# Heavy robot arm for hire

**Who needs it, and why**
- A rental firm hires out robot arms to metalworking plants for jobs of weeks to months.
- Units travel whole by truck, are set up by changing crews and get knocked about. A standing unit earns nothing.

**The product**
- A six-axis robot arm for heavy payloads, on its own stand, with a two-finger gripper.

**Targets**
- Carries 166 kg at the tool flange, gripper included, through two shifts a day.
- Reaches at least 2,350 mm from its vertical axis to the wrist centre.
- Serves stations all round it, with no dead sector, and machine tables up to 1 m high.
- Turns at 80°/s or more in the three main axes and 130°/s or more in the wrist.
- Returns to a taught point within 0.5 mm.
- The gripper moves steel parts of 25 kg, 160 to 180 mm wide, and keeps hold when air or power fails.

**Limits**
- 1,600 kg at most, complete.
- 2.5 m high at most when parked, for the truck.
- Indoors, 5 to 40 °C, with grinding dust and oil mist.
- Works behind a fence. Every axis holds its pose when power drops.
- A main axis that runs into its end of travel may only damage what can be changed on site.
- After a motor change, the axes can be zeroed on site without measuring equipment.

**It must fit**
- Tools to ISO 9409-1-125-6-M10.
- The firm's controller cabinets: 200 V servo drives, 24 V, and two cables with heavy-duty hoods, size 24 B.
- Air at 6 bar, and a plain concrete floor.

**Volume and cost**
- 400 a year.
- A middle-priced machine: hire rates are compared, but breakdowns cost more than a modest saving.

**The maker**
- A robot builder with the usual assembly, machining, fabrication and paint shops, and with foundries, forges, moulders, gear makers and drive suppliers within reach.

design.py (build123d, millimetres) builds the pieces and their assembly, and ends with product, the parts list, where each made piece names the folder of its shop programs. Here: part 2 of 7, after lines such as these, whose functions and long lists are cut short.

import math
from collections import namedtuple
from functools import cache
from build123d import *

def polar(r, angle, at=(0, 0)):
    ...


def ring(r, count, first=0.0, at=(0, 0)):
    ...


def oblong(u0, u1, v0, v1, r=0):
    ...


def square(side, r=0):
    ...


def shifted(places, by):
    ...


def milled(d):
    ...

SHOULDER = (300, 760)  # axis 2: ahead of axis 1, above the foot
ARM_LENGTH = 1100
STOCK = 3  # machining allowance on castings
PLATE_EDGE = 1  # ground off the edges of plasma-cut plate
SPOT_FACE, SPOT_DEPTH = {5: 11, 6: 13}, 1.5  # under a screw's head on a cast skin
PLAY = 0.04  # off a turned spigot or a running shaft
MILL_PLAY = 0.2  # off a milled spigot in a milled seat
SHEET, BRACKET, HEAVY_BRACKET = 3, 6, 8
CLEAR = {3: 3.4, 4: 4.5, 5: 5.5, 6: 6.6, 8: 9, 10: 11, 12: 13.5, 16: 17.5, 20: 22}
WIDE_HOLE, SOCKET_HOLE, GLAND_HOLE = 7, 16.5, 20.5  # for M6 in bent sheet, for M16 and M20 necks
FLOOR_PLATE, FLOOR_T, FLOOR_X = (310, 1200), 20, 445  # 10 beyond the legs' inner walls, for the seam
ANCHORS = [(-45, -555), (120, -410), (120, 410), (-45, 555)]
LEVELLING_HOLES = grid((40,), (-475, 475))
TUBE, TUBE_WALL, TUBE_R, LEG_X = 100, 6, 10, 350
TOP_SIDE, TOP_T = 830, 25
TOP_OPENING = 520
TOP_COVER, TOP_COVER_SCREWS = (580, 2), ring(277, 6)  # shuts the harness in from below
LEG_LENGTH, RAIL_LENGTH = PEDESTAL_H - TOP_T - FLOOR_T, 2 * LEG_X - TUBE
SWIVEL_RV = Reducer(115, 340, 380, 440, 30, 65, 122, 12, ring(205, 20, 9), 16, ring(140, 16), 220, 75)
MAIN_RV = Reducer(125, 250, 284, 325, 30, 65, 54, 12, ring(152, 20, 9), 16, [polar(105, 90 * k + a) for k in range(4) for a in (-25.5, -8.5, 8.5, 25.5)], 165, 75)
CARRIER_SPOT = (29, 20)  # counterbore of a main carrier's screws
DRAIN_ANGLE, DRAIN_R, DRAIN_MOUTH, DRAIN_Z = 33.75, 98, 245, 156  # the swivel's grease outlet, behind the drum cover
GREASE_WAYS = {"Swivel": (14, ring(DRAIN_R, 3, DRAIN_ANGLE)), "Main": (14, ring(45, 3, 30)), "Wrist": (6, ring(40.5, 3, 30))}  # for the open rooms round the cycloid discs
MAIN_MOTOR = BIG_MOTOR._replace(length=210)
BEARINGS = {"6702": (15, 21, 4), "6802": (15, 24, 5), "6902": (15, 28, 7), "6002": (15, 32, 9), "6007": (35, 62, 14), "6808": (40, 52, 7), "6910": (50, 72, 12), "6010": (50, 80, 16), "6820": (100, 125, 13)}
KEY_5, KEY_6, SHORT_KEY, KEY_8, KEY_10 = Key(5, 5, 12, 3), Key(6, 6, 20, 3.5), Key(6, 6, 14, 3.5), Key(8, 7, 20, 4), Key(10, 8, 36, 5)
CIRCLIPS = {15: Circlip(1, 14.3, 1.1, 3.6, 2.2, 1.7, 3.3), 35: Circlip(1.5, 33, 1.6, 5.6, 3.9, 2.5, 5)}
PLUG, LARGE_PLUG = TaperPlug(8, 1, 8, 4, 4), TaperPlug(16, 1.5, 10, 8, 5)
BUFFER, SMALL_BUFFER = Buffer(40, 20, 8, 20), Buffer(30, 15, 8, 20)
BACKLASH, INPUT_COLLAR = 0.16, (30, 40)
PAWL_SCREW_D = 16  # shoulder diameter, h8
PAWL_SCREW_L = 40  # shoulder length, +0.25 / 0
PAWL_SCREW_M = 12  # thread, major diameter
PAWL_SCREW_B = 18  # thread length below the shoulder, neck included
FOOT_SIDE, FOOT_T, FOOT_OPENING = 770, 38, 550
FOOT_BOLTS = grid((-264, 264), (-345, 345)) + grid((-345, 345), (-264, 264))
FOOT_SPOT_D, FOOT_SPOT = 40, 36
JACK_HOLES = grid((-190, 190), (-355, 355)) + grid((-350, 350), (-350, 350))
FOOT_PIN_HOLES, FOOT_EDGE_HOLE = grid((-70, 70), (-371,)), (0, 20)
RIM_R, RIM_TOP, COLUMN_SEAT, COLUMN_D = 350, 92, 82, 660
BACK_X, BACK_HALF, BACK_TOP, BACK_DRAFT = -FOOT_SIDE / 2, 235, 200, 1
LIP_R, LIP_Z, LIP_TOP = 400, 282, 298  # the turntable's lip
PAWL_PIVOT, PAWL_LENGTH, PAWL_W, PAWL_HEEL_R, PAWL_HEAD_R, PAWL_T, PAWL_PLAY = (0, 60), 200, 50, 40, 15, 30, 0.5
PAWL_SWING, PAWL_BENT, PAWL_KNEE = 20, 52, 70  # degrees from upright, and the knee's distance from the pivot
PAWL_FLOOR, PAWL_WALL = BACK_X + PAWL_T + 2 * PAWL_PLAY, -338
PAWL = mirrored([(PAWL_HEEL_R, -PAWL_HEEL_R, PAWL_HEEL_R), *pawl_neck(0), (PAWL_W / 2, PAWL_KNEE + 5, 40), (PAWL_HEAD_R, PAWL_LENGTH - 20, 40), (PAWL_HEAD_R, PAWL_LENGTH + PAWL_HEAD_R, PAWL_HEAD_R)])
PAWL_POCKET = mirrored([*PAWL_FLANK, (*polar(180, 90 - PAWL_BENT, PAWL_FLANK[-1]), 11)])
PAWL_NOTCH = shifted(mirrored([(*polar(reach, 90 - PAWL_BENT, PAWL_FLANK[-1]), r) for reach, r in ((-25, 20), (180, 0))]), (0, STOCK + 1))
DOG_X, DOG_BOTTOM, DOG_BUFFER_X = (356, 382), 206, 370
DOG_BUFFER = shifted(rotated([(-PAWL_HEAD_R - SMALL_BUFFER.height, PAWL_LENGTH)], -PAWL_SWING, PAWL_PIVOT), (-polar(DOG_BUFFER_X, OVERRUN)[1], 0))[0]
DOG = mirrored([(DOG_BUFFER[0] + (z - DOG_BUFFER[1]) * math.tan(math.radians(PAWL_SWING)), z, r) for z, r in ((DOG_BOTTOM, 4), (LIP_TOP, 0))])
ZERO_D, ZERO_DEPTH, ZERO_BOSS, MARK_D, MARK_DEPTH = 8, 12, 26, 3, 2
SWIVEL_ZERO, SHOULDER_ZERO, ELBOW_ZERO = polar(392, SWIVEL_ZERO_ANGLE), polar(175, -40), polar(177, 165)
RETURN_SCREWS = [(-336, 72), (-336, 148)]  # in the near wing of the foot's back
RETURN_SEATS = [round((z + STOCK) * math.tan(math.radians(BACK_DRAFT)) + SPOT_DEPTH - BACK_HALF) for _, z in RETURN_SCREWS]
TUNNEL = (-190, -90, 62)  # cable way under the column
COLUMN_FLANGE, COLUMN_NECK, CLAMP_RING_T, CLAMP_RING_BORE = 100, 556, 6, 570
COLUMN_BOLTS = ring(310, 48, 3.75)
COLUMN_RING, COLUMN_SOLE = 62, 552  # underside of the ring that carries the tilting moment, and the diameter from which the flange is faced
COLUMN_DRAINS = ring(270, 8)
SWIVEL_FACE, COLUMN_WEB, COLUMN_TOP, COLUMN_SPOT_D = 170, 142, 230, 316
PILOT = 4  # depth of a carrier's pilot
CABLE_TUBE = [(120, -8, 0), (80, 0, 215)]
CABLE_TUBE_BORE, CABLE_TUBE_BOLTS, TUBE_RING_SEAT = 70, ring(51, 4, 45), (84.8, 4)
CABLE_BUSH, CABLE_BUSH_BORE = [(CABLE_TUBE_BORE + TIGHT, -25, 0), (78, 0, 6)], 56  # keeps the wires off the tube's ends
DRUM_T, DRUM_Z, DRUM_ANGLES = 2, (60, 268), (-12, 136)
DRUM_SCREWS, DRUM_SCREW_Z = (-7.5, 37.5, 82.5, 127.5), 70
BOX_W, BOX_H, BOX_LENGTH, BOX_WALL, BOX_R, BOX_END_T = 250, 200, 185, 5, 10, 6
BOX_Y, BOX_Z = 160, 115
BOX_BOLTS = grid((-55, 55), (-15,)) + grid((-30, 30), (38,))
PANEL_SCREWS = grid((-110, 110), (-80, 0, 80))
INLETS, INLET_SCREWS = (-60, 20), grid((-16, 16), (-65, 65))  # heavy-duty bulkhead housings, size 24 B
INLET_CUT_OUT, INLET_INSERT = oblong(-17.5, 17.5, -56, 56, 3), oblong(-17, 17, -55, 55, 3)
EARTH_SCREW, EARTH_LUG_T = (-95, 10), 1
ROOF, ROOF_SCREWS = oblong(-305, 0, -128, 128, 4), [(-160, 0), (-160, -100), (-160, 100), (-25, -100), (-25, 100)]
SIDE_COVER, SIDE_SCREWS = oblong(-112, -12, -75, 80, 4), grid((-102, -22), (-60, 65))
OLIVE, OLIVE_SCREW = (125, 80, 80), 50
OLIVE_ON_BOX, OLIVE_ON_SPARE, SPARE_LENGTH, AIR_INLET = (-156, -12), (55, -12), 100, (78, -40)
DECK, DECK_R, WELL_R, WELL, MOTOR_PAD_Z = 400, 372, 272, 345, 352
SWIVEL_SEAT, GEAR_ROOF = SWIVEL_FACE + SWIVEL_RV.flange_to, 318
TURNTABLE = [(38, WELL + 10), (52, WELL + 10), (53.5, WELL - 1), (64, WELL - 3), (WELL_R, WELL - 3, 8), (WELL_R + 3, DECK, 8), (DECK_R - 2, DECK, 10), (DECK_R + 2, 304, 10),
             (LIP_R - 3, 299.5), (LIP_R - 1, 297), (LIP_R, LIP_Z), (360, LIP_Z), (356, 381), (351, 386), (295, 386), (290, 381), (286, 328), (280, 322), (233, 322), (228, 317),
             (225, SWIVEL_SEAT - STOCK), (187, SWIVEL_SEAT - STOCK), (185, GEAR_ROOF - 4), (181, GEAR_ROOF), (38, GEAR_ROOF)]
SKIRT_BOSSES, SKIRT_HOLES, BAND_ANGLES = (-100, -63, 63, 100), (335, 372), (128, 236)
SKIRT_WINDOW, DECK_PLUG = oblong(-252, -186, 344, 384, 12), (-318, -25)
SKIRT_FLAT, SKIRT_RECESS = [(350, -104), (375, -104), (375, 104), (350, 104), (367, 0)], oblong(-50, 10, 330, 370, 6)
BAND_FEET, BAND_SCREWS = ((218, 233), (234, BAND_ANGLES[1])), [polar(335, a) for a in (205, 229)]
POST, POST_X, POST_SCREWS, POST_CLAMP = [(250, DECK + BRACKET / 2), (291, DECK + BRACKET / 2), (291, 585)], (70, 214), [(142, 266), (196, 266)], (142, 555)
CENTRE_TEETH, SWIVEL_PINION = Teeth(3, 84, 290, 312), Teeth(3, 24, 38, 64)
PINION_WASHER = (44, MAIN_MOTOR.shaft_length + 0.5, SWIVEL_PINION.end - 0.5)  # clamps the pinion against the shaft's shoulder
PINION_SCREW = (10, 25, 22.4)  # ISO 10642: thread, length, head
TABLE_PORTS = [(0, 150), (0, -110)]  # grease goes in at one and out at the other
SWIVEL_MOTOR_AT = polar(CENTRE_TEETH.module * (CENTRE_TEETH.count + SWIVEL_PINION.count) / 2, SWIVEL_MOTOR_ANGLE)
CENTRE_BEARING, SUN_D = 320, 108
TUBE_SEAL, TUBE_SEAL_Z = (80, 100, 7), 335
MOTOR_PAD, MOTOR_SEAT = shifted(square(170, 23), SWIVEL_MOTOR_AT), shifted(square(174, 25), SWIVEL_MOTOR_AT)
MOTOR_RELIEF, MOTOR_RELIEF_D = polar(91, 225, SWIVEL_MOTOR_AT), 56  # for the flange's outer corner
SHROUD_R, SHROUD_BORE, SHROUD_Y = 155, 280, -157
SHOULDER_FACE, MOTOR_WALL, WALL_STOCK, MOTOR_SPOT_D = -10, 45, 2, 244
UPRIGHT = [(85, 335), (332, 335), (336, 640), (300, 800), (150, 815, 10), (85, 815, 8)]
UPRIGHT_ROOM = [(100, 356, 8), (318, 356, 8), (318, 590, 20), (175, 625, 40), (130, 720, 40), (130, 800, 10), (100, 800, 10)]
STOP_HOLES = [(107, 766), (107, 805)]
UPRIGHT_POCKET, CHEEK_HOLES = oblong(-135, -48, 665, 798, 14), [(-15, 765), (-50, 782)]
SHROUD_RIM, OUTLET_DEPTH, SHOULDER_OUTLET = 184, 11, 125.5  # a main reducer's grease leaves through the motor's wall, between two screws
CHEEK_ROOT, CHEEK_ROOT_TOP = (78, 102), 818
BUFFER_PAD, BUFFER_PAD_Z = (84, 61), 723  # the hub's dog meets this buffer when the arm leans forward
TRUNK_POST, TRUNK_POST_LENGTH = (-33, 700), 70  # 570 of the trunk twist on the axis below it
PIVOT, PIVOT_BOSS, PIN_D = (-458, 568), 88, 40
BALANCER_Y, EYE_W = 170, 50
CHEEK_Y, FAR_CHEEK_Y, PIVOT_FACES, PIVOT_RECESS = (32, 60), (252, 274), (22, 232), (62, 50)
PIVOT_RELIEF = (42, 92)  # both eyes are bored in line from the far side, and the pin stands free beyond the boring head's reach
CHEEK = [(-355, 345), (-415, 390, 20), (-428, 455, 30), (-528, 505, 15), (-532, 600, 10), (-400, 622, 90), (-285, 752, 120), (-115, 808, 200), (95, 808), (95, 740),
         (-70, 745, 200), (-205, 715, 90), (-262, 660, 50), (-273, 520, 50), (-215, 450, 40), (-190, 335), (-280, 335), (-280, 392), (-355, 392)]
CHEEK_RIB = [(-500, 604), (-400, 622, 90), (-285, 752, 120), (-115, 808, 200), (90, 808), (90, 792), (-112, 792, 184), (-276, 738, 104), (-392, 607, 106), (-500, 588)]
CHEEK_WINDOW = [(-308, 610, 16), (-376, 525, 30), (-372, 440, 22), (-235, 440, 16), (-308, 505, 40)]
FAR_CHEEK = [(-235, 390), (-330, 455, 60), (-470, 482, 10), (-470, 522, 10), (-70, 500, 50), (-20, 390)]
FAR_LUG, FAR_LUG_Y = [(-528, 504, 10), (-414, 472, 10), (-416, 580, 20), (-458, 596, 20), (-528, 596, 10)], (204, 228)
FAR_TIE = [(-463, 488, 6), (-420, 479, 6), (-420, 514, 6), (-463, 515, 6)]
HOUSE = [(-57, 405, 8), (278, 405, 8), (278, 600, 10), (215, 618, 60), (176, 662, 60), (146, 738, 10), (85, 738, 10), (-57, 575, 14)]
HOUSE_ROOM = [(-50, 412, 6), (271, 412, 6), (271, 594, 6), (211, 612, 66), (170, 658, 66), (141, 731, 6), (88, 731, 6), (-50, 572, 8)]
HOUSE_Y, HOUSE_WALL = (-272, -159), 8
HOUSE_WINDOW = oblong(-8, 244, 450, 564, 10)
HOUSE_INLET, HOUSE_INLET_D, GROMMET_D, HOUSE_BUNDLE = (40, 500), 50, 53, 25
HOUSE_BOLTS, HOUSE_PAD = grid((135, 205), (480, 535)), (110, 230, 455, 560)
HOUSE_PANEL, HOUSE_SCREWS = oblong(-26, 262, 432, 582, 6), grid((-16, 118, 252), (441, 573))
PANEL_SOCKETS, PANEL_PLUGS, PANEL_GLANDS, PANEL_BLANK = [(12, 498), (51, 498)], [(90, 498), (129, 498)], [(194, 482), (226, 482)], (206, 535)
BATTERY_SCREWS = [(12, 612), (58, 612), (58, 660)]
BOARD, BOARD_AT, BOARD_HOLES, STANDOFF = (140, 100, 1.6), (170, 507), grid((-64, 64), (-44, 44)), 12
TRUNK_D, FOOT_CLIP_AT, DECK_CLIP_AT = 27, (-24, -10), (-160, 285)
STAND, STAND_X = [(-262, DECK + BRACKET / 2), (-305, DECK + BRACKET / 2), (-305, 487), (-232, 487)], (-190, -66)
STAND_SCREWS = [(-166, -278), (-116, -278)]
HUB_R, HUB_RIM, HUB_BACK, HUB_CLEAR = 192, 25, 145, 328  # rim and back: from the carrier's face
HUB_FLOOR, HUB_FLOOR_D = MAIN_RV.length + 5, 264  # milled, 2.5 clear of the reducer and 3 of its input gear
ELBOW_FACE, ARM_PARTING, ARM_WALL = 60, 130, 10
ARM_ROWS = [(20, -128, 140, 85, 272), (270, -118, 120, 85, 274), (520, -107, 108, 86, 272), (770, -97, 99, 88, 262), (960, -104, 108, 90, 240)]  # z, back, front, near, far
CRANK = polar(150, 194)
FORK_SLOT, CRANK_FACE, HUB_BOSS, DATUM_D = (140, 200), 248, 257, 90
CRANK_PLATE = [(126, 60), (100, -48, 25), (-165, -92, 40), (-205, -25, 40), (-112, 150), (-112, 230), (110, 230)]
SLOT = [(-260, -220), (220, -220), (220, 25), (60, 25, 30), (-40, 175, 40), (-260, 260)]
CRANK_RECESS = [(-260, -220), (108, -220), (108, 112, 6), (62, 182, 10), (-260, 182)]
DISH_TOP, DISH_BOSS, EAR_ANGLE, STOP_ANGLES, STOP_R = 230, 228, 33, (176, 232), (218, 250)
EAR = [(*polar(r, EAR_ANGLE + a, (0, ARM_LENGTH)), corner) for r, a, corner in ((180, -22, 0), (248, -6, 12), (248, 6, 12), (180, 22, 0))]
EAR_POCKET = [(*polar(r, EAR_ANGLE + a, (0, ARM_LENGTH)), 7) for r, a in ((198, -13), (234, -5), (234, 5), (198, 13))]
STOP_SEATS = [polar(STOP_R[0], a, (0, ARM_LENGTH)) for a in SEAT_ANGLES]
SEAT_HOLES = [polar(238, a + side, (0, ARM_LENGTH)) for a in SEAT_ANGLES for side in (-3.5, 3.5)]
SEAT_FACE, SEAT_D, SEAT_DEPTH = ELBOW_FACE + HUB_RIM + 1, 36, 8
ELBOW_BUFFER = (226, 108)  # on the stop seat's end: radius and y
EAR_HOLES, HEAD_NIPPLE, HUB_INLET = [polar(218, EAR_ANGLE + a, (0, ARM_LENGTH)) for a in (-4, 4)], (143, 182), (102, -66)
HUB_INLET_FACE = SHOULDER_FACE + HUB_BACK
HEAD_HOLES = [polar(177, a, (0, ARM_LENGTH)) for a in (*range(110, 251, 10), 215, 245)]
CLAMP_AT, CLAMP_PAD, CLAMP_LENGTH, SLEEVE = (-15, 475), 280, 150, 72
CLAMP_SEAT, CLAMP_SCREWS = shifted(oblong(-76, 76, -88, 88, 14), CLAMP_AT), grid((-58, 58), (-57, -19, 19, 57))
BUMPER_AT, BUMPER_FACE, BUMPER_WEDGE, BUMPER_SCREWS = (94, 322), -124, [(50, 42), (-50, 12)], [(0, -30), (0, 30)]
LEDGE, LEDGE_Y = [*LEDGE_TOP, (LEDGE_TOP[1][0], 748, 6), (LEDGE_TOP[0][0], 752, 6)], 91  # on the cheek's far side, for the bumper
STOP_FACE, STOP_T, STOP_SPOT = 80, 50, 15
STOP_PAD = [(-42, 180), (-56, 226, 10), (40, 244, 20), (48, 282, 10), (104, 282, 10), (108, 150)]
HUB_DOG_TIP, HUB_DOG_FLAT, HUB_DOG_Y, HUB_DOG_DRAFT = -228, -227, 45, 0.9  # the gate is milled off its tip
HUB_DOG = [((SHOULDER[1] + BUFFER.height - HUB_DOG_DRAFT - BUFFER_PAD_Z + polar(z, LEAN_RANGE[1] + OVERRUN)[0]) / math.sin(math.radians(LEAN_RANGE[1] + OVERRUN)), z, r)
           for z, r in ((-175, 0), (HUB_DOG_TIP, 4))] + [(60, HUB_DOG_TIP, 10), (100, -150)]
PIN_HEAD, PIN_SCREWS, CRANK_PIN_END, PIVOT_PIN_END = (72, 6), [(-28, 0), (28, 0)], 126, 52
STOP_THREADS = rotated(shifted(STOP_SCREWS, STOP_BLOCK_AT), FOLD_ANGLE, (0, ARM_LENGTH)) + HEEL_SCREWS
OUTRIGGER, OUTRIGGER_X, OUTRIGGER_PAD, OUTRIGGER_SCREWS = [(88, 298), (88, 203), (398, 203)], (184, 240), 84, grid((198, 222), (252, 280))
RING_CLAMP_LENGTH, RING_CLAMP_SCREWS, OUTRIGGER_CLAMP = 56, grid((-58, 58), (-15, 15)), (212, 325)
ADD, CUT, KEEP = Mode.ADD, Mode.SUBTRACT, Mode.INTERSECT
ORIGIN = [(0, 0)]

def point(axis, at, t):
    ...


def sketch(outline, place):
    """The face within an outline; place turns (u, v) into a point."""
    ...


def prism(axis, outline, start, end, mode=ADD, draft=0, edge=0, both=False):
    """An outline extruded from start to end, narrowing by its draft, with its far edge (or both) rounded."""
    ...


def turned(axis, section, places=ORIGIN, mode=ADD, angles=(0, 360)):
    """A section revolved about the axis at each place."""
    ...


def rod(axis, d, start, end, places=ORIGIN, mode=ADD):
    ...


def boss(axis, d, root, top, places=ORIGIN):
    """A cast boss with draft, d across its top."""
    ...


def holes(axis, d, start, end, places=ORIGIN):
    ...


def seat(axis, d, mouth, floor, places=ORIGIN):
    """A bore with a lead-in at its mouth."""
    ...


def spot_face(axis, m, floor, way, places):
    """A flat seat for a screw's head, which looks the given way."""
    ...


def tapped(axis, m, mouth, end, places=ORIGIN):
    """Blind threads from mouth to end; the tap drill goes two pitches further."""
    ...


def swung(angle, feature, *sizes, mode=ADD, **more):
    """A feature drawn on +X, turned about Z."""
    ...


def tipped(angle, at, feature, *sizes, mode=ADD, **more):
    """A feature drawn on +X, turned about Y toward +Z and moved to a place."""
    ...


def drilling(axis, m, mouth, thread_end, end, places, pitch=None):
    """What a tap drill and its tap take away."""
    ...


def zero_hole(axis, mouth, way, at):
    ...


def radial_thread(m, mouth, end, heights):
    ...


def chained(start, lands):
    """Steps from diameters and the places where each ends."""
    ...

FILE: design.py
def stepped(outside, inside=(), lead=0.5):
    """The section of a turned piece from its steps, with a lead-in at each end."""
    def side(steps, way):
        line = [(d / 2, t) for d, start, end in steps for t in (start, end)]
        (r0, t0), (r1, t1) = line[0], line[-1]
        return [(r0 - way * lead, t0), (r0, t0 + lead), *line[1:-1], (r1, t1 - lead), (r1 - way * lead, t1)]
    return side(outside, 1) + (side(inside, -1)[::-1] if inside else [(0, outside[-1][2]), (0, outside[0][1])])


def strap(axis, path, start, end, t=SHEET):
    """Bent sheet along a middle line; the inner radius of its bends is 1.5 thicknesses."""
    line, sides = [Vector(*p) for p in path], ([], [])
    ways = [(b - a).normalized() for a, b in zip(line, line[1:])]
    for p, a, b in zip(line, ways[:1] + ways, ways + ways[-1:]):
        left, turn = Vector(-a.Y - b.Y, a.X + b.X) / (1 + a.dot(b)), a.cross(b).Z
        for side, way in zip(sides, (1, -1)):
            q = p + left * (way * t / 2)
            side.append((q.X, q.Y, 0 if abs(turn) < 1e-9 else 1.5 * t if turn * way > 0 else 2.5 * t))
    prism(axis, sides[0] + sides[1][::-1], start, end)


def key_outline(key, middle):
    return oblong(-key.w / 2, key.w / 2, middle - key.length / 2, middle + key.length / 2, key.w / 2)


def key_seat(key, d, middle):
    """A keyseat on the +X side of a shaft along Z."""
    prism("X", key_outline(key, middle), d / 2 - key.sunk, d, CUT)


def keyway_top(key, d):
    return d / 2 - key.sunk + key.h + 0.3


def keyway(key, d, start, end):
    prism("Z", oblong(0, keyway_top(key, d), -key.w / 2, key.w / 2), start, end, CUT)


def hub_thread(m, at):
    """For a set screw, a quarter turn from the keyway."""
    holes("Y", m, 0, 50, [(0, at)])


def circlip_groove(d, face, way):
    turned("Z", oblong(CIRCLIPS[d].groove / 2, d, face, face + way * CIRCLIPS[d].slot), mode=CUT)


def flank(module, count, r):
    """Half the angle of a 20 degree involute tooth at radius r, in degrees."""
    base = module * count / 2 * math.cos(math.radians(20))
    involute = lambda a: math.tan(a) - a
    return math.degrees((math.pi / 2 - BACKLASH / module) / count + involute(math.radians(20)) - involute(math.acos(min(1, base / r))))


def cut_teeth(teeth):
    """Tooth gaps round a blank along Z; a tooth stands on +X."""
    m, count = teeth.module, teeth.count
    root, tip = m * (count / 2 - 1.25), m * (count / 2 + 1.1)
    low = max(root, m * count / 2 * math.cos(math.radians(20)))
    radii = [low + (tip - low) * (k / 4) ** 1.5 for k in range(5)]
    with BuildSketch(Plane.XY.offset(teeth.start)) as gap:
        with BuildLine():
            near, far = [polar(r, flank(m, count, r)) for r in radii], [polar(r, 360 / count - flank(m, count, r)) for r in radii]
            Spline(near)
            Spline(far)
            Line(near[-1], far[-1])
            floor = [polar(root, flank(m, count, low)), polar(root, 360 / count - flank(m, count, low))] if low > root else []
            Polyline(near[0], *floor, far[0])
        make_face()
    one = extrude(gap.sketch, teeth.end - teeth.start, dir=(0, 0, 1), mode=Mode.PRIVATE)
    with PolarLocations(0, count):
        add(one, mode=CUT)


def tip_d(teeth):
    return teeth.module * (teeth.count + 2)


# ======== Pedestal
def make_floor_plate():
    with BuildPart() as plate:
        prism("Z", oblong(-FLOOR_PLATE[0] / 2, FLOOR_PLATE[0] / 2, -FLOOR_PLATE[1] / 2, FLOOR_PLATE[1] / 2, 4), 0, FLOOR_T)
        chamfer(plate.edges().group_by(Axis.Z)[-1], PLATE_EDGE)
        holes("Z", CLEAR[20], 0, FLOOR_T, ANCHORS)
        holes("Z", 16, 0, FLOOR_T, LEVELLING_HOLES)
    return plate.part


def square_tube(length):
    with BuildPart() as tube:
        with BuildSketch():
            RectangleRounded(TUBE, TUBE, TUBE_R)
            RectangleRounded(TUBE - 2 * TUBE_WALL, TUBE - 2 * TUBE_WALL, TUBE_R - TUBE_WALL, mode=CUT)
        extrude(amount=length)
    return tube.part


def make_pedestal_leg():
    return square_tube(LEG_LENGTH)


def make_pedestal_rail():
    return square_tube(RAIL_LENGTH)


def make_pedestal_top():
    with BuildPart() as top:
        prism("Z", square(TOP_SIDE, 4), 0, TOP_T)
        chamfer(top.edges().filter_by(Plane.XY), PLATE_EDGE)
        holes("Z", TOP_OPENING, 0, TOP_T)
        holes("Z", 20, 0, TOP_T, FOOT_BOLTS)
        tapped("Z", 6, 0, 12, TOP_COVER_SCREWS)
    return top.part


def make_pedestal_cover():
    with BuildPart() as cover:
        rod("Z", TOP_COVER[0], -TOP_COVER[1], 0)
        holes("Z", WIDE_HOLE, -TOP_COVER[1], 0, TOP_COVER_SCREWS + ORIGIN)  # the middle one drains it
    return cover.part


# ======== Base
def foot_casting():
    back = [(BACK_X - STOCK - 2.5, -BACK_HALF, 10), (-300, -BACK_HALF, 6), (-300, 24 - BACK_HALF, 6), (-360, 24 - BACK_HALF, 8)]
    with BuildPart() as foot:
        prism("Z", square(FOOT_SIDE, 45), -STOCK, FOOT_T, draft=2, edge=6)
        turned("Z", [(0, 30), (RIM_R + 22, 30), (RIM_R + 22, FOOT_T - 1), (RIM_R + 0.2, FOOT_T + 8, 14), (RIM_R - 0.6, RIM_TOP, 3), (COLUMN_D / 2 - STOCK, RIM_TOP),
                     (COLUMN_D / 2 - STOCK - 1, COLUMN_SEAT + STOCK), (0, COLUMN_SEAT + STOCK)])
        prism("Z", back + [(x, -y, r) for x, y, r in back[::-1]], -STOCK, BACK_TOP, draft=BACK_DRAFT)
        boss("Z", ZERO_BOSS, 30, BACK_TOP, [SWIVEL_ZERO])
        prism("Z", [(-375, TUNNEL[0] - 26), (-262, TUNNEL[0] - 26), (-328, TUNNEL[1] + 14), (-322, 120), (-375, 120)], 30, TUNNEL[2] + 16, draft=2)
        prism("Z", [(-375, -110), (PAWL_WALL, -80, 20), (PAWL_WALL, 80, 20), (-375, 110)], 30, BACK_TOP, draft=BACK_DRAFT)
        prism("X", PAWL_NOTCH, BACK_X - 10, PAWL_WALL, CUT)
        prism("Z", [(-375, -110), (-322, -100), (-338, 0), (-322, 100), (-375, 110)], 70, RIM_TOP - 3, draft=2)
        turned("Z", [(0, -STOCK), (FOOT_OPENING / 2, -STOCK), (FOOT_OPENING / 2 + 3, RIM_TOP), (0, RIM_TOP)], mode=CUT)
        turned("Z", [(292, -STOCK), (338, -STOCK), (332, 48, 14), (296, 48, 14)], mode=CUT)
        prism("X", [(TUNNEL[0] - 3, -STOCK), (TUNNEL[1] + 3, -STOCK), (TUNNEL[1], TUNNEL[2], 8), (TUNNEL[0], TUNNEL[2], 8)], -400, -150, CUT)
    return foot.part


def make_foot():
    with BuildPart() as foot:
        add(foot_casting())
        prism("Z", square(900), -STOCK, 0, CUT)
        prism("X", square(900), BACK_X - 20, BACK_X, CUT)
        seat("Z", COLUMN_D, RIM_TOP, COLUMN_SEAT)
        tapped("Z", 10, COLUMN_SEAT, COLUMN_SEAT - 19, COLUMN_BOLTS)
        holes("Z", CLEAR[20], 0, FOOT_T, FOOT_BOLTS)
        holes("Z", FOOT_SPOT_D, FOOT_SPOT, FOOT_T, FOOT_BOLTS)
        holes("Z", 12, 0, FOOT_T, JACK_HOLES)
        holes("Z", 6, 0, FOOT_T, FOOT_PIN_HOLES)
        tapped("Y", 12, -FOOT_SIDE / 2, 18 - FOOT_SIDE / 2, [FOOT_EDGE_HOLE])
        prism("X", PAWL_POCKET, BACK_X, PAWL_FLOOR, CUT)
        holes("X", PAWL_SCREW_D, PAWL_FLOOR, BACK_X + PAWL_SCREW_L, [PAWL_PIVOT])
        tapped("X", PAWL_SCREW_M, PAWL_FLOOR, BACK_X + PAWL_SCREW_L + PAWL_SCREW_B + 3, [PAWL_PIVOT])
        zero_hole("Z", BACK_TOP, -1, SWIVEL_ZERO)
        tapped("Y", 6, -BACK_HALF, 14 - BACK_HALF, RETURN_SCREWS)
        for at, floor in zip(RETURN_SCREWS, RETURN_SEATS):
            spot_face("Y", 6, floor, -1, [at])
        tapped("X", 8, BACK_X, BACK_X + 12, [p for y in (-BOX_Y, BOX_Y) for p in shifted(BOX_BOLTS, (y, BOX_Z))])
        for angle in DRUM_SCREWS:
            swung(angle, radial_thread, 6, RIM_R, RIM_R - 12, [DRUM_SCREW_Z], mode=CUT)
    return foot.part


def make_swivel_pawl():
    """Stands along z on its pivot."""
    with BuildPart() as pawl:
        prism("X", PAWL, 0, PAWL_T)
        holes("X", PAWL_SCREW_D + PAWL_PLAY, 0, PAWL_T)
    return pawl.part


def column_casting():
    with BuildPart() as column:
        turned("Z", [(166, COLUMN_RING, 4), (225, COLUMN_RING, 40), (271, COLUMN_SEAT - STOCK, 10), (COLUMN_D / 2 + STOCK, COLUMN_SEAT - STOCK),
                     (COLUMN_D / 2 + STOCK - 1, COLUMN_FLANGE + STOCK), (284, COLUMN_FLANGE + STOCK), (280, COLUMN_FLANGE - 2),
                     (178, COLUMN_FLANGE - 2, 14), (222, 147), (228, 148, 2), (262, 192, 30), (264, COLUMN_TOP, 3), (250, COLUMN_TOP, 3), (248, 198, 20), (220, SWIVEL_FACE - 2, 10), (184, SWIVEL_FACE - 2),
                     (182, SWIVEL_FACE + PILOT), (37, SWIVEL_FACE + PILOT), (36, COLUMN_WEB - STOCK), (163, COLUMN_WEB - STOCK, 4)])
        swung(DRAIN_ANGLE, rod, "X", 28, 200, DRAIN_MOUTH, [(0, DRAIN_Z - 3)])
    return column.part


def make_column():
    with BuildPart() as column:
        add(column_casting())
        turned("Z", [(COLUMN_SOLE / 2, 0), (400, 0), (400, COLUMN_FLANGE + 5), (COLUMN_NECK / 2, COLUMN_FLANGE + 5), (COLUMN_NECK / 2, COLUMN_FLANGE), (COLUMN_D / 2 - MILL_PLAY, COLUMN_FLANGE),
                     (COLUMN_D / 2 - MILL_PLAY, COLUMN_SEAT + 3), (COLUMN_D / 2 - 1, COLUMN_SEAT + 3), (COLUMN_D / 2 - 1, COLUMN_SEAT), (COLUMN_SOLE / 2, COLUMN_SEAT)], mode=CUT)
        holes("Z", COLUMN_SPOT_D, COLUMN_WEB - STOCK, COLUMN_WEB)
        seat("Z", milled(SWIVEL_RV.carrier), SWIVEL_FACE + PILOT, SWIVEL_FACE)
        holes("Z", CABLE_TUBE[1][0], COLUMN_WEB, SWIVEL_FACE)
        seat("Z", TUBE_RING_SEAT[0], COLUMN_WEB, COLUMN_WEB + TUBE_RING_SEAT[1])
        holes("Z", CLEAR[10], COLUMN_SEAT, COLUMN_FLANGE, COLUMN_BOLTS)
        holes("Z", CLEAR[6], COLUMN_RING, COLUMN_FLANGE, COLUMN_DRAINS)
        holes("Z", CLEAR[16], COLUMN_WEB, SWIVEL_FACE, SWIVEL_RV.carrier_bolts)
        tapped("Z", 6, COLUMN_WEB, COLUMN_WEB + 14, CABLE_TUBE_BOLTS)
        holes("Z", GREASE_WAYS["Swivel"][0] - 2, DRAIN_Z - 2, SWIVEL_FACE, [polar(DRAIN_R, DRAIN_ANGLE)])
        swung(DRAIN_ANGLE, drilling, "X", LARGE_PLUG.d, DRAIN_MOUTH, DRAIN_MOUTH - 20, DRAIN_R - 10, [(0, DRAIN_Z)], LARGE_PLUG.pitch, mode=CUT)
    return column.part


def make_bolt_ring():
    """A quarter of the washer ring under the column's screws."""
    with BuildPart() as quarter:
        turned("Z", oblong(CLAMP_RING_BORE / 2, COLUMN_D / 2 + 4, 0, CLAMP_RING_T), angles=(0.2, 89.8))
        holes("Z", CLEAR[10], 0, CLAMP_RING_T, COLUMN_BOLTS[:len(COLUMN_BOLTS) // 4])
    return quarter.part


def make_cable_tube():
    (flange, shank) = CABLE_TUBE
    with BuildPart() as tube:
        turned("Z", stepped([flange, (shank[0] - 2.5 * PLAY, *shank[1:])], [(CABLE_TUBE_BORE, flange[1], shank[2])], 1.5))
        holes("Z", CLEAR[6], flange[1], 0, CABLE_TUBE_BOLTS)
    return tube.part


def make_cable_bush():
    with BuildPart() as bush:
        turned("Z", stepped(CABLE_BUSH, [(CABLE_BUSH_BORE, CABLE_BUSH[0][1], CABLE_BUSH[1][2])], 3))
    return bush.part


def make_drum_cover():
    with BuildPart() as cover:
        turned("Z", oblong(RIM_R, RIM_R + DRUM_T, *DRUM_Z), angles=DRUM_ANGLES)
        for angle in DRUM_SCREWS:
            swung(angle, rod, "X", WIDE_HOLE, RIM_R - 5, RIM_R + 5, [(0, DRUM_SCREW_Z)], mode=CUT)
    return cover.part


def box_outline(inset=0.0):
    return oblong(inset - BOX_W / 2, BOX_W / 2 - inset, inset - BOX_H / 2, BOX_H / 2 - inset, max(BOX_R - inset, 4))


def make_connector_box():
    """x = 0 on the foot's back."""
    with BuildPart() as box:
        prism("X", box_outline(), -BOX_END_T, -BOX_END_T - BOX_LENGTH)
        prism("X", box_outline(BOX_WALL), 0, -2 * BOX_LENGTH, CUT)
        holes("Z", 5, BOX_H / 2 - BOX_WALL, BOX_H / 2, ROOF_SCREWS)
        holes("Z", 5, -BOX_H / 2, 0, [FOOT_CLIP_AT])
        holes("Z", 12, 0, BOX_H / 2, [FOOT_CLIP_AT])  # for the driver
        holes("Y", 5, -BOX_W / 2, 0, SIDE_SCREWS + shifted([(0, -OLIVE_SCREW), (0, OLIVE_SCREW)], OLIVE_ON_BOX))
    return box.part


def make_spare_box():
    with BuildPart() as box:
        prism("X", box_outline(), -BOX_END_T, -BOX_END_T - SPARE_LENGTH)
        prism("X", box_outline(BOX_WALL), 0, -2 * SPARE_LENGTH, CUT)
    return box.part


def make_spare_panel():
    with BuildPart() as panel:
        prism("X", box_outline(2), -SHEET, 0)
        holes("X", CLEAR[5], -SHEET, 0, PANEL_SCREWS)
        holes("X", CLEAR[5], -SHEET, 0, shifted([(0, -OLIVE_SCREW), (0, OLIVE_SCREW)], OLIVE_ON_SPARE))
    return panel.part


def make_box_back():
    with BuildPart() as back:
        prism("X", box_outline(), -BOX_END_T, 0)
        prism("X", oblong(TUNNEL[0] + BOX_Y, TUNNEL[1] + BOX_Y, 7 - BOX_H / 2, TUNNEL[2] - BOX_Z + 8, 8), -BOX_END_T, 0, CUT)
        holes("X", CLEAR[8], -BOX_END_T, 0, BOX_BOLTS)
        holes("X", 5, -BOX_END_T, 0, [EARTH_SCREW])
    return back.part


def make_box_frame():
    with BuildPart() as frame:
        prism("X", box_outline(), -BOX_END_T, 0)
        prism("X", box_outline(25), -BOX_END_T, 0, CUT)
        holes("X", 5, -BOX_END_T, 0, PANEL_SCREWS)
    return frame.part


def make_connector_panel():
    with BuildPart() as panel:
        prism("X", box_outline(2), -SHEET, 0)
        holes("X", CLEAR[5], -SHEET, 0, PANEL_SCREWS)
        holes("X", SOCKET_HOLE, -SHEET, 0, [AIR_INLET])
        for y in INLETS:
            prism("X", shifted(INLET_CUT_OUT, (y, 0)), -SHEET, 0, CUT)
            holes("X", CLEAR[4], -SHEET, 0, shifted(INLET_SCREWS, (y, 0)))
    return panel.part


def make_box_roof():
    with BuildPart() as roof:
        prism("Z", ROOF, 0, SHEET)
        holes("Z", CLEAR[5], 0, SHEET, ROOF_SCREWS)
    return roof.part


def make_box_side_cover():
    with BuildPart() as cover:
        prism("Y", SIDE_COVER, 0, SHEET)
        holes("Y", CLEAR[5], 0, SHEET, SIDE_SCREWS)
    return cover.part


# ======== Turntable
def motor_wall(face, shroud, at, rim_r):
    """The cast shroud round a main motor, with the wall that carries the motor and the reducer's carrier."""
    floor, rim, pilot = face - MOTOR_WALL - WALL_STOCK, face + PILOT, MAIN_RV.carrier / 2 - STOCK
    turned("Y", [(53, floor), (SHROUD_BORE / 2 - 2, floor, 8), (SHROUD_BORE / 2, shroud, 4), (SHROUD_R, shroud, 4), (SHROUD_R + 2, face - 50, 30), (rim_r, face - 16, 10), (rim_r, rim - 2), (rim_r - 2, rim),
                 (pilot, rim), (pilot - 3, face + WALL_STOCK), (53, face + WALL_STOCK)], [at])


def motor_seat(face, at, outlet, outlet_r):
    """What is machined in that wall."""
    floor = face - MOTOR_WALL
    holes("Y", MOTOR_SPOT_D, floor - STOCK, floor, [at])
    seat("Y", milled(MAIN_RV.carrier), face + PILOT, face, [at])
    seat("Y", milled(MAIN_MOTOR.spigot), floor, face, [at])
    holes("Y", CLEAR[16], floor, face, shifted(MAIN_RV.carrier_bolts, at))
    holes("Y", CARRIER_SPOT[0], floor, floor + CARRIER_SPOT[1], shifted(MAIN_RV.carrier_bolts, at))
    tapped("Y", 12, floor, floor + 24, shifted(MAIN_MOTOR.bolts, at))
    tipped(outlet, at, drilling, "X", LARGE_PLUG.d, outlet_r, outlet_r - 22, 50, [(face - OUTLET_DEPTH, 0)], LARGE_PLUG.pitch, mode=CUT)

@cache
def turntable_casting():
    eye = (BALANCER_Y - EYE_W / 2 - 3, BALANCER_Y + EYE_W / 2 + 3)
    with BuildPart() as table:
        turned("Z", TURNTABLE)
        turned("Z", [(364, 352), (384, 352, 3), (382, DECK - 2, 4), (364, DECK - 2)], angles=BAND_ANGLES)
        for angle in SKIRT_BOSSES:
            swung(angle, prism, "X", oblong(-18, 18, 314, 391, 11), 362, 384, draft=7, edge=3)
        for angles in BAND_FEET:
            turned("Z", [(364, 296), (381, 296), (380, 354), (364, 354)], angles=angles)
        swung(sum(SKIRT_BOSSES[:2]) / 2, prism, "Z", SKIRT_FLAT, 312, 392, edge=2, both=True)
        swung(sum(SKIRT_BOSSES[:2]) / 2, prism, "X", SKIRT_RECESS, 380, 372.5, mode=CUT)
        prism("X", DOG, *DOG_X)
        rod("Z", ZERO_BOSS, LIP_Z, LIP_TOP + 6, [SWIVEL_ZERO])
        # upright, with a buttress and two ribs under the arm's hub
        prism("Y", UPRIGHT, SHROUD_Y + 1, SHOULDER_FACE - 8, edge=7, both=True)
        holes("Y", 2 * SHROUD_R - 12, SHROUD_Y, SHOULDER_FACE, [SHOULDER])
        motor_wall(SHOULDER_FACE, SHROUD_Y, SHOULDER, SHROUD_RIM)
        prism("X", [(-40, 335), (125, 335), (105, 480, 40), (0, 556, 20), (-40, 556)], 150, 326, edge=8, both=True)
        for x in (170, 262):
            prism("X", [(90, 338), (215, 338), (215, 408, 10), (90, 490)], x, x + 16)
        prism("Y", UPRIGHT_ROOM, SHROUD_Y + 15, SHOULDER_FACE - 24, CUT)
        prism("X", [(-50, 356), (106, 356, 8), (91, 472, 26), (-4, 541, 8), (-50, 541)], 165, 311, CUT)
        prism("X", oblong(-128, -48, 450, 640, 30), 80, 110, CUT)
        prism("Y", oblong(*HOUSE_PAD, 10), SHROUD_Y + 4, HOUSE_Y[1] - STOCK)
        # balancer bracket
        prism("Y", oblong(*CHEEK_ROOT, 728, CHEEK_ROOT_TOP, 6), -40, CHEEK_Y[1] + 6, edge=4)
        prism("Y", oblong(92, 122, 746, 822, 6), SHOULDER_FACE - 20, SHROUD_Y - 3, edge=3)
        prism("X", UPRIGHT_POCKET, UPRIGHT[0][0] - 1, UPRIGHT[0][0] + 6, CUT, edge=4)
        prism("Z", shifted(square(BUFFER.d + 2, 8), BUFFER_PAD), BUFFER_PAD_Z, BUFFER_PAD_Z + 45, edge=4)
        prism("Y", CHEEK, *CHEEK_Y)
        prism("Y", LEDGE, CHEEK_Y[1] - 2, LEDGE_Y)
        prism("Y", CHEEK_WINDOW, *CHEEK_Y, CUT)
        prism("Y", shifted(CHEEK_RIB, (0, 2)), CHEEK_Y[0] - 9, CHEEK_Y[1] + 9, edge=4, both=True)
        prism("Y", FAR_CHEEK, *FAR_CHEEK_Y, edge=4, both=True)
        prism("Y", FAR_LUG, *FAR_LUG_Y)
        prism("Y", FAR_TIE, FAR_LUG_Y[0] + 6, FAR_CHEEK_Y[1] - 6)
        prism("Y", oblong(-536, -514, 502, 598, 6), CHEEK_Y[0] - 6, FAR_LUG_Y[1] - 6)
        turned("Y", [(0, PIVOT_FACES[0]), (PIVOT_BOSS / 2, PIVOT_FACES[0], 4), (PIVOT_BOSS / 2, eye[0], 3), (0, eye[0])], [PIVOT])
        turned("Y", [(0, eye[1]), (PIVOT_BOSS / 2, eye[1], 3), (PIVOT_BOSS / 2, PIVOT_FACES[1] + STOCK), (0, PIVOT_FACES[1] + STOCK)], [PIVOT])
        holes("Y", PIN_D - 2 * STOCK, PIVOT_FACES[0], PIVOT_FACES[1] + STOCK, [PIVOT])
        # swivel motor's pad, and the way of the arm's harness from the well through the skirt
        holes("Z", MOTOR_RELIEF_D, WELL - 1, DECK, [MOTOR_RELIEF])
        prism("Z", MOTOR_PAD, GEAR_ROOF + 6, MOTOR_PAD_Z + STOCK)
        holes("Z", MAIN_MOTOR.spigot - 2 * STOCK, SWIVEL_FACE + SWIVEL_RV.length - 1, MOTOR_PAD_Z + STOCK, [SWIVEL_MOTOR_AT])
        prism("X", SKIRT_WINDOW, -LIP_R, -80, CUT)
    return table.part


DOG_FACES = [Pos(DOG_BUFFER_X, way * DOG_BUFFER[0], DOG_BUFFER[1]) * Rot(-way * (90 + PAWL_SWING), 0, 0) for way in (-1, 1)]


def make_turntable():
    bearing = BEARINGS["6820"]
    with BuildPart() as stud_hole:
        drilling("Z", SMALL_BUFFER.m, 0, -SMALL_BUFFER.stud - 2, -SMALL_BUFFER.stud - 4.5, ORIGIN)
    with BuildPart() as table:
        add(turntable_casting())
        holes("Z", 470, SWIVEL_SEAT - STOCK, SWIVEL_SEAT)
        seat("Z", milled(SWIVEL_RV.body), SWIVEL_SEAT, SWIVEL_FACE + SWIVEL_RV.length - 5)
        tapped("Z", 12, SWIVEL_SEAT, SWIVEL_SEAT + 24, SWIVEL_RV.case_bolts)
        seat("Z", milled(bearing[1]), GEAR_ROOF, CENTRE_BEARING + bearing[2])
        holes("Z", bearing[1] - 8, GEAR_ROOF, CENTRE_BEARING + bearing[2] + 2)
        holes("Z", TUBE_SEAL[0] + 6, GEAR_ROOF, WELL + 10)
        seat("Z", TUBE_SEAL[1], TUBE_SEAL_Z, TUBE_SEAL_Z + TUBE_SEAL[2])
        prism("Z", MOTOR_SEAT, MOTOR_PAD_Z, MOTOR_PAD_Z + STOCK, CUT)
        seat("Z", milled(MAIN_MOTOR.spigot), MOTOR_PAD_Z, SWIVEL_FACE + SWIVEL_RV.length - 1, [SWIVEL_MOTOR_AT])
        tapped("Z", 12, MOTOR_PAD_Z, MOTOR_PAD_Z - 19, shifted(MAIN_MOTOR.bolts, SWIVEL_MOTOR_AT))
        motor_seat(SHOULDER_FACE, SHOULDER, SHOULDER_OUTLET, SHROUD_RIM)
        holes("Y", ZERO_D, SHOULDER_FACE + PILOT, SHOULDER_FACE - MOTOR_WALL, shifted([SHOULDER_ZERO], SHOULDER))
        holes("Z", ZERO_D, LIP_Z, DECK, [SWIVEL_ZERO])
        tapped("Z", BUFFER.m, BUFFER_PAD_Z, BUFFER_PAD_Z + BUFFER.stud + 2, [BUFFER_PAD])
        with Locations(*DOG_FACES):
            add(stud_hole.part, mode=CUT)
        tapped("Y", 8, CHEEK_Y[0], CHEEK_Y[0] + 16, CHEEK_HOLES)
        prism("Y", oblong(*HOUSE_PAD), HOUSE_Y[1], HOUSE_Y[1] - STOCK, CUT)
        tapped("Y", 6, HOUSE_Y[1], HOUSE_Y[1] + 11, HOUSE_BOLTS)
        tapped("Y", 10, SHROUD_Y - 3, SHROUD_Y + 8, STOP_HOLES)
        holes("Y", PIVOT_BOSS + 2, PIVOT_FACES[1], PIVOT_FACES[1] + STOCK, [PIVOT])
        seat("Y", PIN_D, PIVOT_FACES[1], PIVOT_FACES[0], [PIVOT])
        seat("Y", PIVOT_RECESS[0], PIVOT_FACES[0], PIVOT_RECESS[1], [PIVOT])
        holes("Y", PIVOT_RELIEF[0], PIVOT_RECESS[1], PIVOT_RELIEF[1], [PIVOT])
        tapped("Y", 6, PIVOT_FACES[1], PIVOT_FACES[1] - 12, shifted(PIN_SCREWS, PIVOT))
        holes("Z", 6, DECK - 14, DECK, STAND_SCREWS + POST_SCREWS + [DECK_CLIP_AT])
        holes("Z", 8, DECK - 14, DECK, BAND_SCREWS)
        tapped("X", 6, UPRIGHT[0][0], UPRIGHT[0][0] + 14, [TRUNK_POST])
        holes("Z", 40, DECK - 14, DECK, [DECK_PLUG])
        holes("Z", PLUG.d, GEAR_ROOF, WELL, TABLE_PORTS)
        for angle in SKIRT_BOSSES:
            swung(angle, radial_thread, 12, 384, 370, SKIRT_HOLES, mode=CUT)
    return table.part


def make_centre_gear():
    teeth = CENTRE_TEETH
    return keyed_gear(teeth, [(tip_d(teeth), teeth.start, teeth.end)], [(SUN_D, teeth.start, teeth.end)], KEY_8)


def keyed_gear(teeth, outside, inside, key):
    """A spur gear from its steps; the narrowest step of its bore has the keyway."""
    with BuildPart() as gear:
        turned("Z", stepped(outside, inside))
        keyway(key, *min(inside))
        cut_teeth(teeth)
    return gear.part


def make_swivel_pinion():
    teeth, (washer, floor, _) = SWIVEL_PINION, PINION_WASHER
    return keyed_gear(teeth, chained(10, [(54, teeth.start), (tip_d(teeth), teeth.end)]), chained(10, [(MAIN_MOTOR.shaft, floor), (washer + 1, teeth.end)]), KEY_10)


def make_pinion_washer():
    (_, start, end), (m, _, head) = PINION_WASHER, PINION_SCREW
    with BuildPart() as washer:
        turned("Z", stepped([PINION_WASHER]))
        turned("Z", [(0, start), (CLEAR[m] / 2 + 0.5, start), (CLEAR[m] / 2, start + 0.5), (CLEAR[m] / 2, end - (head - CLEAR[m]) / 2), (head / 2, end), (0, end)], mode=CUT)
    return washer.part


def junction_box_casting():
    front, back = HOUSE_Y
    with BuildPart() as box:
        prism("Y", HOUSE, back + STOCK, front, draft=1, edge=5)
        prism("Y", HOUSE_ROOM, back - HOUSE_WALL, front + HOUSE_WALL, CUT, edge=4, both=True)
        prism("Y", HOUSE_WINDOW, front, front + HOUSE_WALL, CUT)
        holes("Y", HOUSE_INLET_D - 2 * STOCK, back - HOUSE_WALL, back + STOCK, [HOUSE_INLET])
    return box.part


def make_junction_box():
    front, back = HOUSE_Y
    with BuildPart() as box:
        add(junction_box_casting())
        prism("Y", square(2000), back, back + STOCK, CUT)
        holes("Y", 5, front, front + HOUSE_WALL, HOUSE_SCREWS)
        holes("Y", CLEAR[5], front, front + HOUSE_WALL, BATTERY_SCREWS)
        spot_face("Y", 5, front + SPOT_DEPTH, -1, BATTERY_SCREWS)
        holes("Y", CLEAR[6], back - HOUSE_WALL, back, HOUSE_BOLTS)
        spot_face("Y", 6, back - HOUSE_WALL + SPOT_DEPTH, -1, HOUSE_BOLTS)
        holes("Y", HOUSE_INLET_D, back - HOUSE_WALL, back, [HOUSE_INLET])
        holes("Y", 3, back - HOUSE_WALL, back, shifted(BOARD_HOLES, BOARD_AT))
    return box.part


def make_junction_panel():
    with BuildPart() as panel:
        prism("Y", HOUSE_PANEL, -SHEET, 0)
        holes("Y", CLEAR[5], -SHEET, 0, HOUSE_SCREWS)
        holes("Y", SOCKET_HOLE, -SHEET, 0, PANEL_SOCKETS)
        holes("Y", GLAND_HOLE, -SHEET, 0, PANEL_GLANDS)
        holes("Y", 20, -SHEET, 0, PANEL_PLUGS)
        holes("Y", 40, -SHEET, 0, [PANEL_BLANK])
    return panel.part


def make_encoder_board():
    with BuildPart() as board:
        prism("Z", oblong(-BOARD[0] / 2, BOARD[0] / 2, -BOARD[1] / 2, BOARD[1] / 2), 0, BOARD[2])
        holes("Z", 3.2, 0, BOARD[2], BOARD_HOLES)
    return board.part


def make_box_stand():
    middle = (sum(STAND_X) / 2, STAND[1][0] + OLIVE[1] / 2)
    with BuildPart() as stand:
        strap("X", STAND, *STAND_X, BRACKET)
        holes("Z", WIDE_HOLE, DECK, DECK + BRACKET, STAND_SCREWS)
        holes("Z", 14, STAND[2][1] - BRACKET, STAND[2][1] + BRACKET, STAND_SCREWS)
        holes("Z", 5, STAND[2][1] - BRACKET, STAND[2][1] + BRACKET, shifted([(-OLIVE_SCREW, 15), (OLIVE_SCREW, 15)], middle))
    return stand.part


# ======== Lower arm
def arm_section(z, back, front, near, far, wall=0):
    """Widest at the parting, with small corners on the near side and large ones on the far side."""
    back, front, near, far = back + wall, front - wall, near + wall, far - wall
    outline = [(back + 3, near, 20 - wall), (front - 3, near, 20 - wall), (front, ARM_PARTING), (front - 10, far, 42 - wall), (back + 10, far, 42 - wall), (back, ARM_PARTING)]
    return sketch(outline, lambda p: point("Z", p, z))


def hub_room(face):
    """The cast room for a main reducer."""
    return [(0, face), (HUB_CLEAR / 2 - STOCK, face), (HUB_CLEAR / 2 - STOCK - 2, face + MAIN_RV.flange_to - STOCK), (MAIN_RV.body / 2 - STOCK, face + MAIN_RV.flange_to - STOCK),
            (MAIN_RV.body / 2 - STOCK - 2, face + HUB_FLOOR - STOCK, 4), (0, face + HUB_FLOOR - STOCK)]


ARM_HUBS = ((SHOULDER_FACE, (0, 0)), (ELBOW_FACE, (0, ARM_LENGTH)))
ARM_PORTS = [((0, 0), SHOULDER_FACE + HUB_BACK), ((0, ARM_LENGTH), DISH_BOSS), ((-45, -110), SHOULDER_FACE + HUB_BACK), ((100, ARM_LENGTH + 5), ELBOW_FACE + HUB_BACK)]
CORE_HOLES = [(0, 290), (0, 820)]  # in the back
FIXTURE_HOLES = [polar(177, 0), polar(177, 235), polar(208, 284)]  # screws through these hold the shoulder hub on its datums while it is bored


def arm_room():
    with BuildPart() as room:
        loft([arm_section(*row, ARM_WALL) for row in ARM_ROWS])
        prism("Y", shifted(SLOT, (8, 13)), 0, 300, CUT)
        prism("Y", shifted(CRANK_RECESS, (40, 12)), CRANK_FACE - 16, 300, CUT)
        holes("Y", 2 * HUB_R - 30, 0, SHOULDER_FACE + HUB_BACK)
        holes("Y", 2 * HUB_R - 10, 0, 300, [(0, ARM_LENGTH)])
    return room.part


@cache
def lower_arm_casting():
    elbow, floor = (0, ARM_LENGTH), ELBOW_FACE + HUB_BACK
    with BuildPart() as arm:
        loft([arm_section(*row) for row in ARM_ROWS])
        prism("Y", CRANK_RECESS, 300, CRANK_FACE - 2, CUT, draft=3)
        prism("Y", CRANK_PLATE, FORK_SLOT[1], CRANK_FACE - 2, draft=2)
        prism("Y", SLOT, SHOULDER_FACE + HUB_BACK - 2, FORK_SLOT[1], CUT)
        for face, at in ARM_HUBS:
            back = DISH_TOP if at == elbow else face + HUB_BACK
            turned("Y", [(0, face + HUB_RIM), (HUB_R - 3, face + HUB_RIM, 3), (HUB_R, ARM_PARTING - (2 if at == elbow else 38)), (HUB_R, ARM_PARTING),
                         (HUB_R - (3 if at == elbow else 1), back, 4), (0, back)], [at])
        # the head's ribbed dish, its ear and its stop seat
        turned("Y", [(0, floor), (HUB_R - 22, floor, 8), (HUB_R - 16, DISH_TOP + 1), (HUB_R + 30, DISH_TOP + 40), (0, DISH_TOP + 40)], [elbow], CUT)
        turned("Y", [(126, floor - 1), (140, floor - 1), (138, floor + 8, 2), (128, floor + 8, 2)], [elbow])
        for angle in range(EAR_ANGLE, 180, 60):
            rib = [polar(7, angle + side, polar(reach, angle, elbow)) for reach, side in ((182, 90), (182, -90), (-182, -90), (-182, 90))]
            prism("Y", rib, floor - 1, DISH_TOP - 4, draft=4)
        boss("Y", 70, floor - 1, DISH_BOSS + STOCK, [elbow])
        prism("Y", EAR, ARM_PARTING, DISH_TOP - 12, draft=2)
        prism("Y", EAR_POCKET, ARM_PARTING, DISH_TOP - 26, CUT, draft=2)
        turned("Y", [(180, SEAT_FACE), (STOP_R[1] - 2, SEAT_FACE, 4), (STOP_R[1], ARM_PARTING), (STOP_R[1] - 0.4, 138, 4), (180, 138)], [elbow], angles=STOP_ANGLES)
        turned("Y", [(0, SEAT_FACE), (SEAT_D / 2 + 0.5, SEAT_FACE), (SEAT_D / 2, SEAT_FACE + SEAT_DEPTH, 2), (0, SEAT_FACE + SEAT_DEPTH)], STOP_SEATS, CUT)
        # bosses and pads
        boss("Y", 84, CRANK_FACE - 4, HUB_BOSS + STOCK)
        boss("Y", PIN_HEAD[0] + 2, CRANK_FACE - 4, CRANK_FACE + STOCK, [CRANK])
        boss("Y", 66, ARM_PARTING, FORK_SLOT[0], [CRANK])
        prism("Y", CLAMP_SEAT, 250, CLAMP_PAD + STOCK, draft=3)
        prism("Y", STOP_PAD, 95, STOP_FACE, draft=3)
        prism("Y", oblong(BUMPER_FACE, -92, BUMPER_AT[1] - 54, BUMPER_AT[1] + 54, 4), ARM_PARTING, BUMPER_AT[0] - 23)
        prism("Y", HUB_DOG, ARM_PARTING, HUB_DOG_Y, draft=1)
        for face, at in ARM_HUBS:
            turned("Y", hub_room(face), [at], CUT)
        add(arm_room(), mode=CUT)
        holes("X", 60, -140, -60, shifted(CORE_HOLES, (185, 0)))
    return arm.part


def make_lower_arm():
    near = ELBOW_FACE + HUB_RIM
    with BuildPart() as arm:
        add(lower_arm_casting())
        # with the crank pin's seat, these faces are the datums from which the hubs are bored
        holes("Y", DATUM_D, HUB_BOSS, HUB_BOSS + STOCK)
        holes("Y", DATUM_D, DISH_BOSS, DISH_BOSS + STOCK, [(0, ARM_LENGTH)])
        prism("Y", CLAMP_SEAT, CLAMP_PAD, CLAMP_PAD + STOCK, CUT)
        for face, at in ARM_HUBS:
            holes("Y", HUB_FLOOR_D, face, face + HUB_FLOOR, [at])
            holes("Y", HUB_CLEAR, face, face + MAIN_RV.flange_to, [at])
            seat("Y", milled(MAIN_RV.body), face + MAIN_RV.flange_to, face + MAIN_RV.length - 8, [at])
            tapped("Y", 12, face + MAIN_RV.flange_to, face + MAIN_RV.flange_to + 24, shifted(MAIN_RV.case_bolts, at))
        tapped("Y", 8, near, near + 12, HEAD_HOLES)
        tapped("Y", 6, SEAT_FACE, SEAT_FACE + 10, SEAT_HOLES)
        holes("Y", 8, DISH_TOP - 26, DISH_TOP, EAR_HOLES)
        for (face, at), place in zip(ARM_HUBS, (SHOULDER_ZERO, ELBOW_ZERO)):
            zero_hole("Y", face + HUB_RIM, 1, *shifted([place], at))
        holes("Y", LARGE_PLUG.d, SHOULDER_FACE + MAIN_RV.length, HUB_INLET_FACE, [HUB_INLET])
        tipped(HEAD_NIPPLE[0], (0, ARM_LENGTH), drilling, "X", 6, HUB_R, HUB_R - 12, MAIN_RV.carrier / 2, [(HEAD_NIPPLE[1], 0)], mode=CUT)
        holes("Y", 8, near, DISH_TOP, STOP_SEATS)
        holes("Y", CLEAR[8], 0, HUB_INLET_FACE, FIXTURE_HOLES)
        prism("Y", oblong(-20, 100, HUB_DOG_TIP - 1, HUB_DOG_FLAT), 0, ARM_PARTING, CUT)
        tipped(STOP_ANGLES[0], (0, ARM_LENGTH), drilling, "Z", BUFFER.m, 0, BUFFER.stud + 1, BUFFER.stud + 3.5, [ELBOW_BUFFER], mode=CUT)
        holes("Y", PIN_HEAD[0] + 8, CRANK_FACE, CRANK_FACE + STOCK, [CRANK])
        seat("Y", PIN_D, CRANK_FACE, CRANK_PIN_END - 1, [CRANK])
        tapped("Y", 6, CRANK_FACE, CRANK_FACE - 12, shifted(PIN_SCREWS, CRANK))
        tapped("Y", 8, HUB_BOSS, HUB_BOSS - 14, ring(28, 4, 45))
        holes("Y", CLEAR[PLUG.d], FORK_SLOT[1], HUB_BOSS)
        for at, top in ARM_PORTS:
            holes("Y", PLUG.d, 0, top, [at])
        tapped("Y", 6, CLAMP_PAD, CLAMP_PAD - 11, shifted(CLAMP_SCREWS, CLAMP_AT))
        holes("Y", 12, STOP_FACE, STOP_FACE + 20, STOP_THREADS)
        tapped("X", 8, BUMPER_FACE, BUMPER_FACE + 11, shifted(BUMPER_SCREWS, BUMPER_AT))
    return arm.part


def clamp_path():
    half = SLEEVE / 2 + SHEET / 2
    top, cut = SLEEVE + SHEET / 2, 0.586 * half
    side = [(72, SHEET / 2), (half, SHEET / 2), (half, top - cut), (half - cut, top)]
    return side + [(-x, y) for x, y in side[::-1]]


def saddle(length, screws):
    """Lies on y = 0; the sleeve runs along z."""
    with BuildPart() as clamp:
        strap("Z", clamp_path(), -length / 2, length / 2)
        holes("Y", WIDE_HOLE, 0, SHEET, screws)
    return clamp.part


def make_long_sleeve_clamp():
    return saddle(CLAMP_LENGTH, CLAMP_SCREWS)


def make_short_sleeve_clamp():
    return saddle(RING_CLAMP_LENGTH, RING_CLAMP_SCREWS)


def make_sleeve_post():
    with BuildPart() as post:
        strap("X", POST, *POST_X, BRACKET)
        holes("Z", WIDE_HOLE, DECK, DECK + BRACKET, POST_SCREWS)
        holes("Y", 6, 0, LIP_R, shifted(RING_CLAMP_SCREWS, POST_CLAMP))
    return post.part


def make_sleeve_outrigger():
    with BuildPart() as outrigger:
        strap("X", OUTRIGGER, *OUTRIGGER_X, HEAVY_BRACKET)
        holes("Y", WIDE_HOLE, OUTRIGGER_PAD, OUTRIGGER_PAD + HEAVY_BRACKET, OUTRIGGER_SCREWS)
        holes("Z", 6, 0, 300, shifted([p[::-1] for p in RING_CLAMP_SCREWS], OUTRIGGER_CLAMP))
    return outrigger.part


def stop_screw_holes(places):
    holes("Y", CLEAR[12], -STOP_T, 0, places)
    holes("Y", 20, -STOP_T, STOP_SPOT - STOP_T, places)
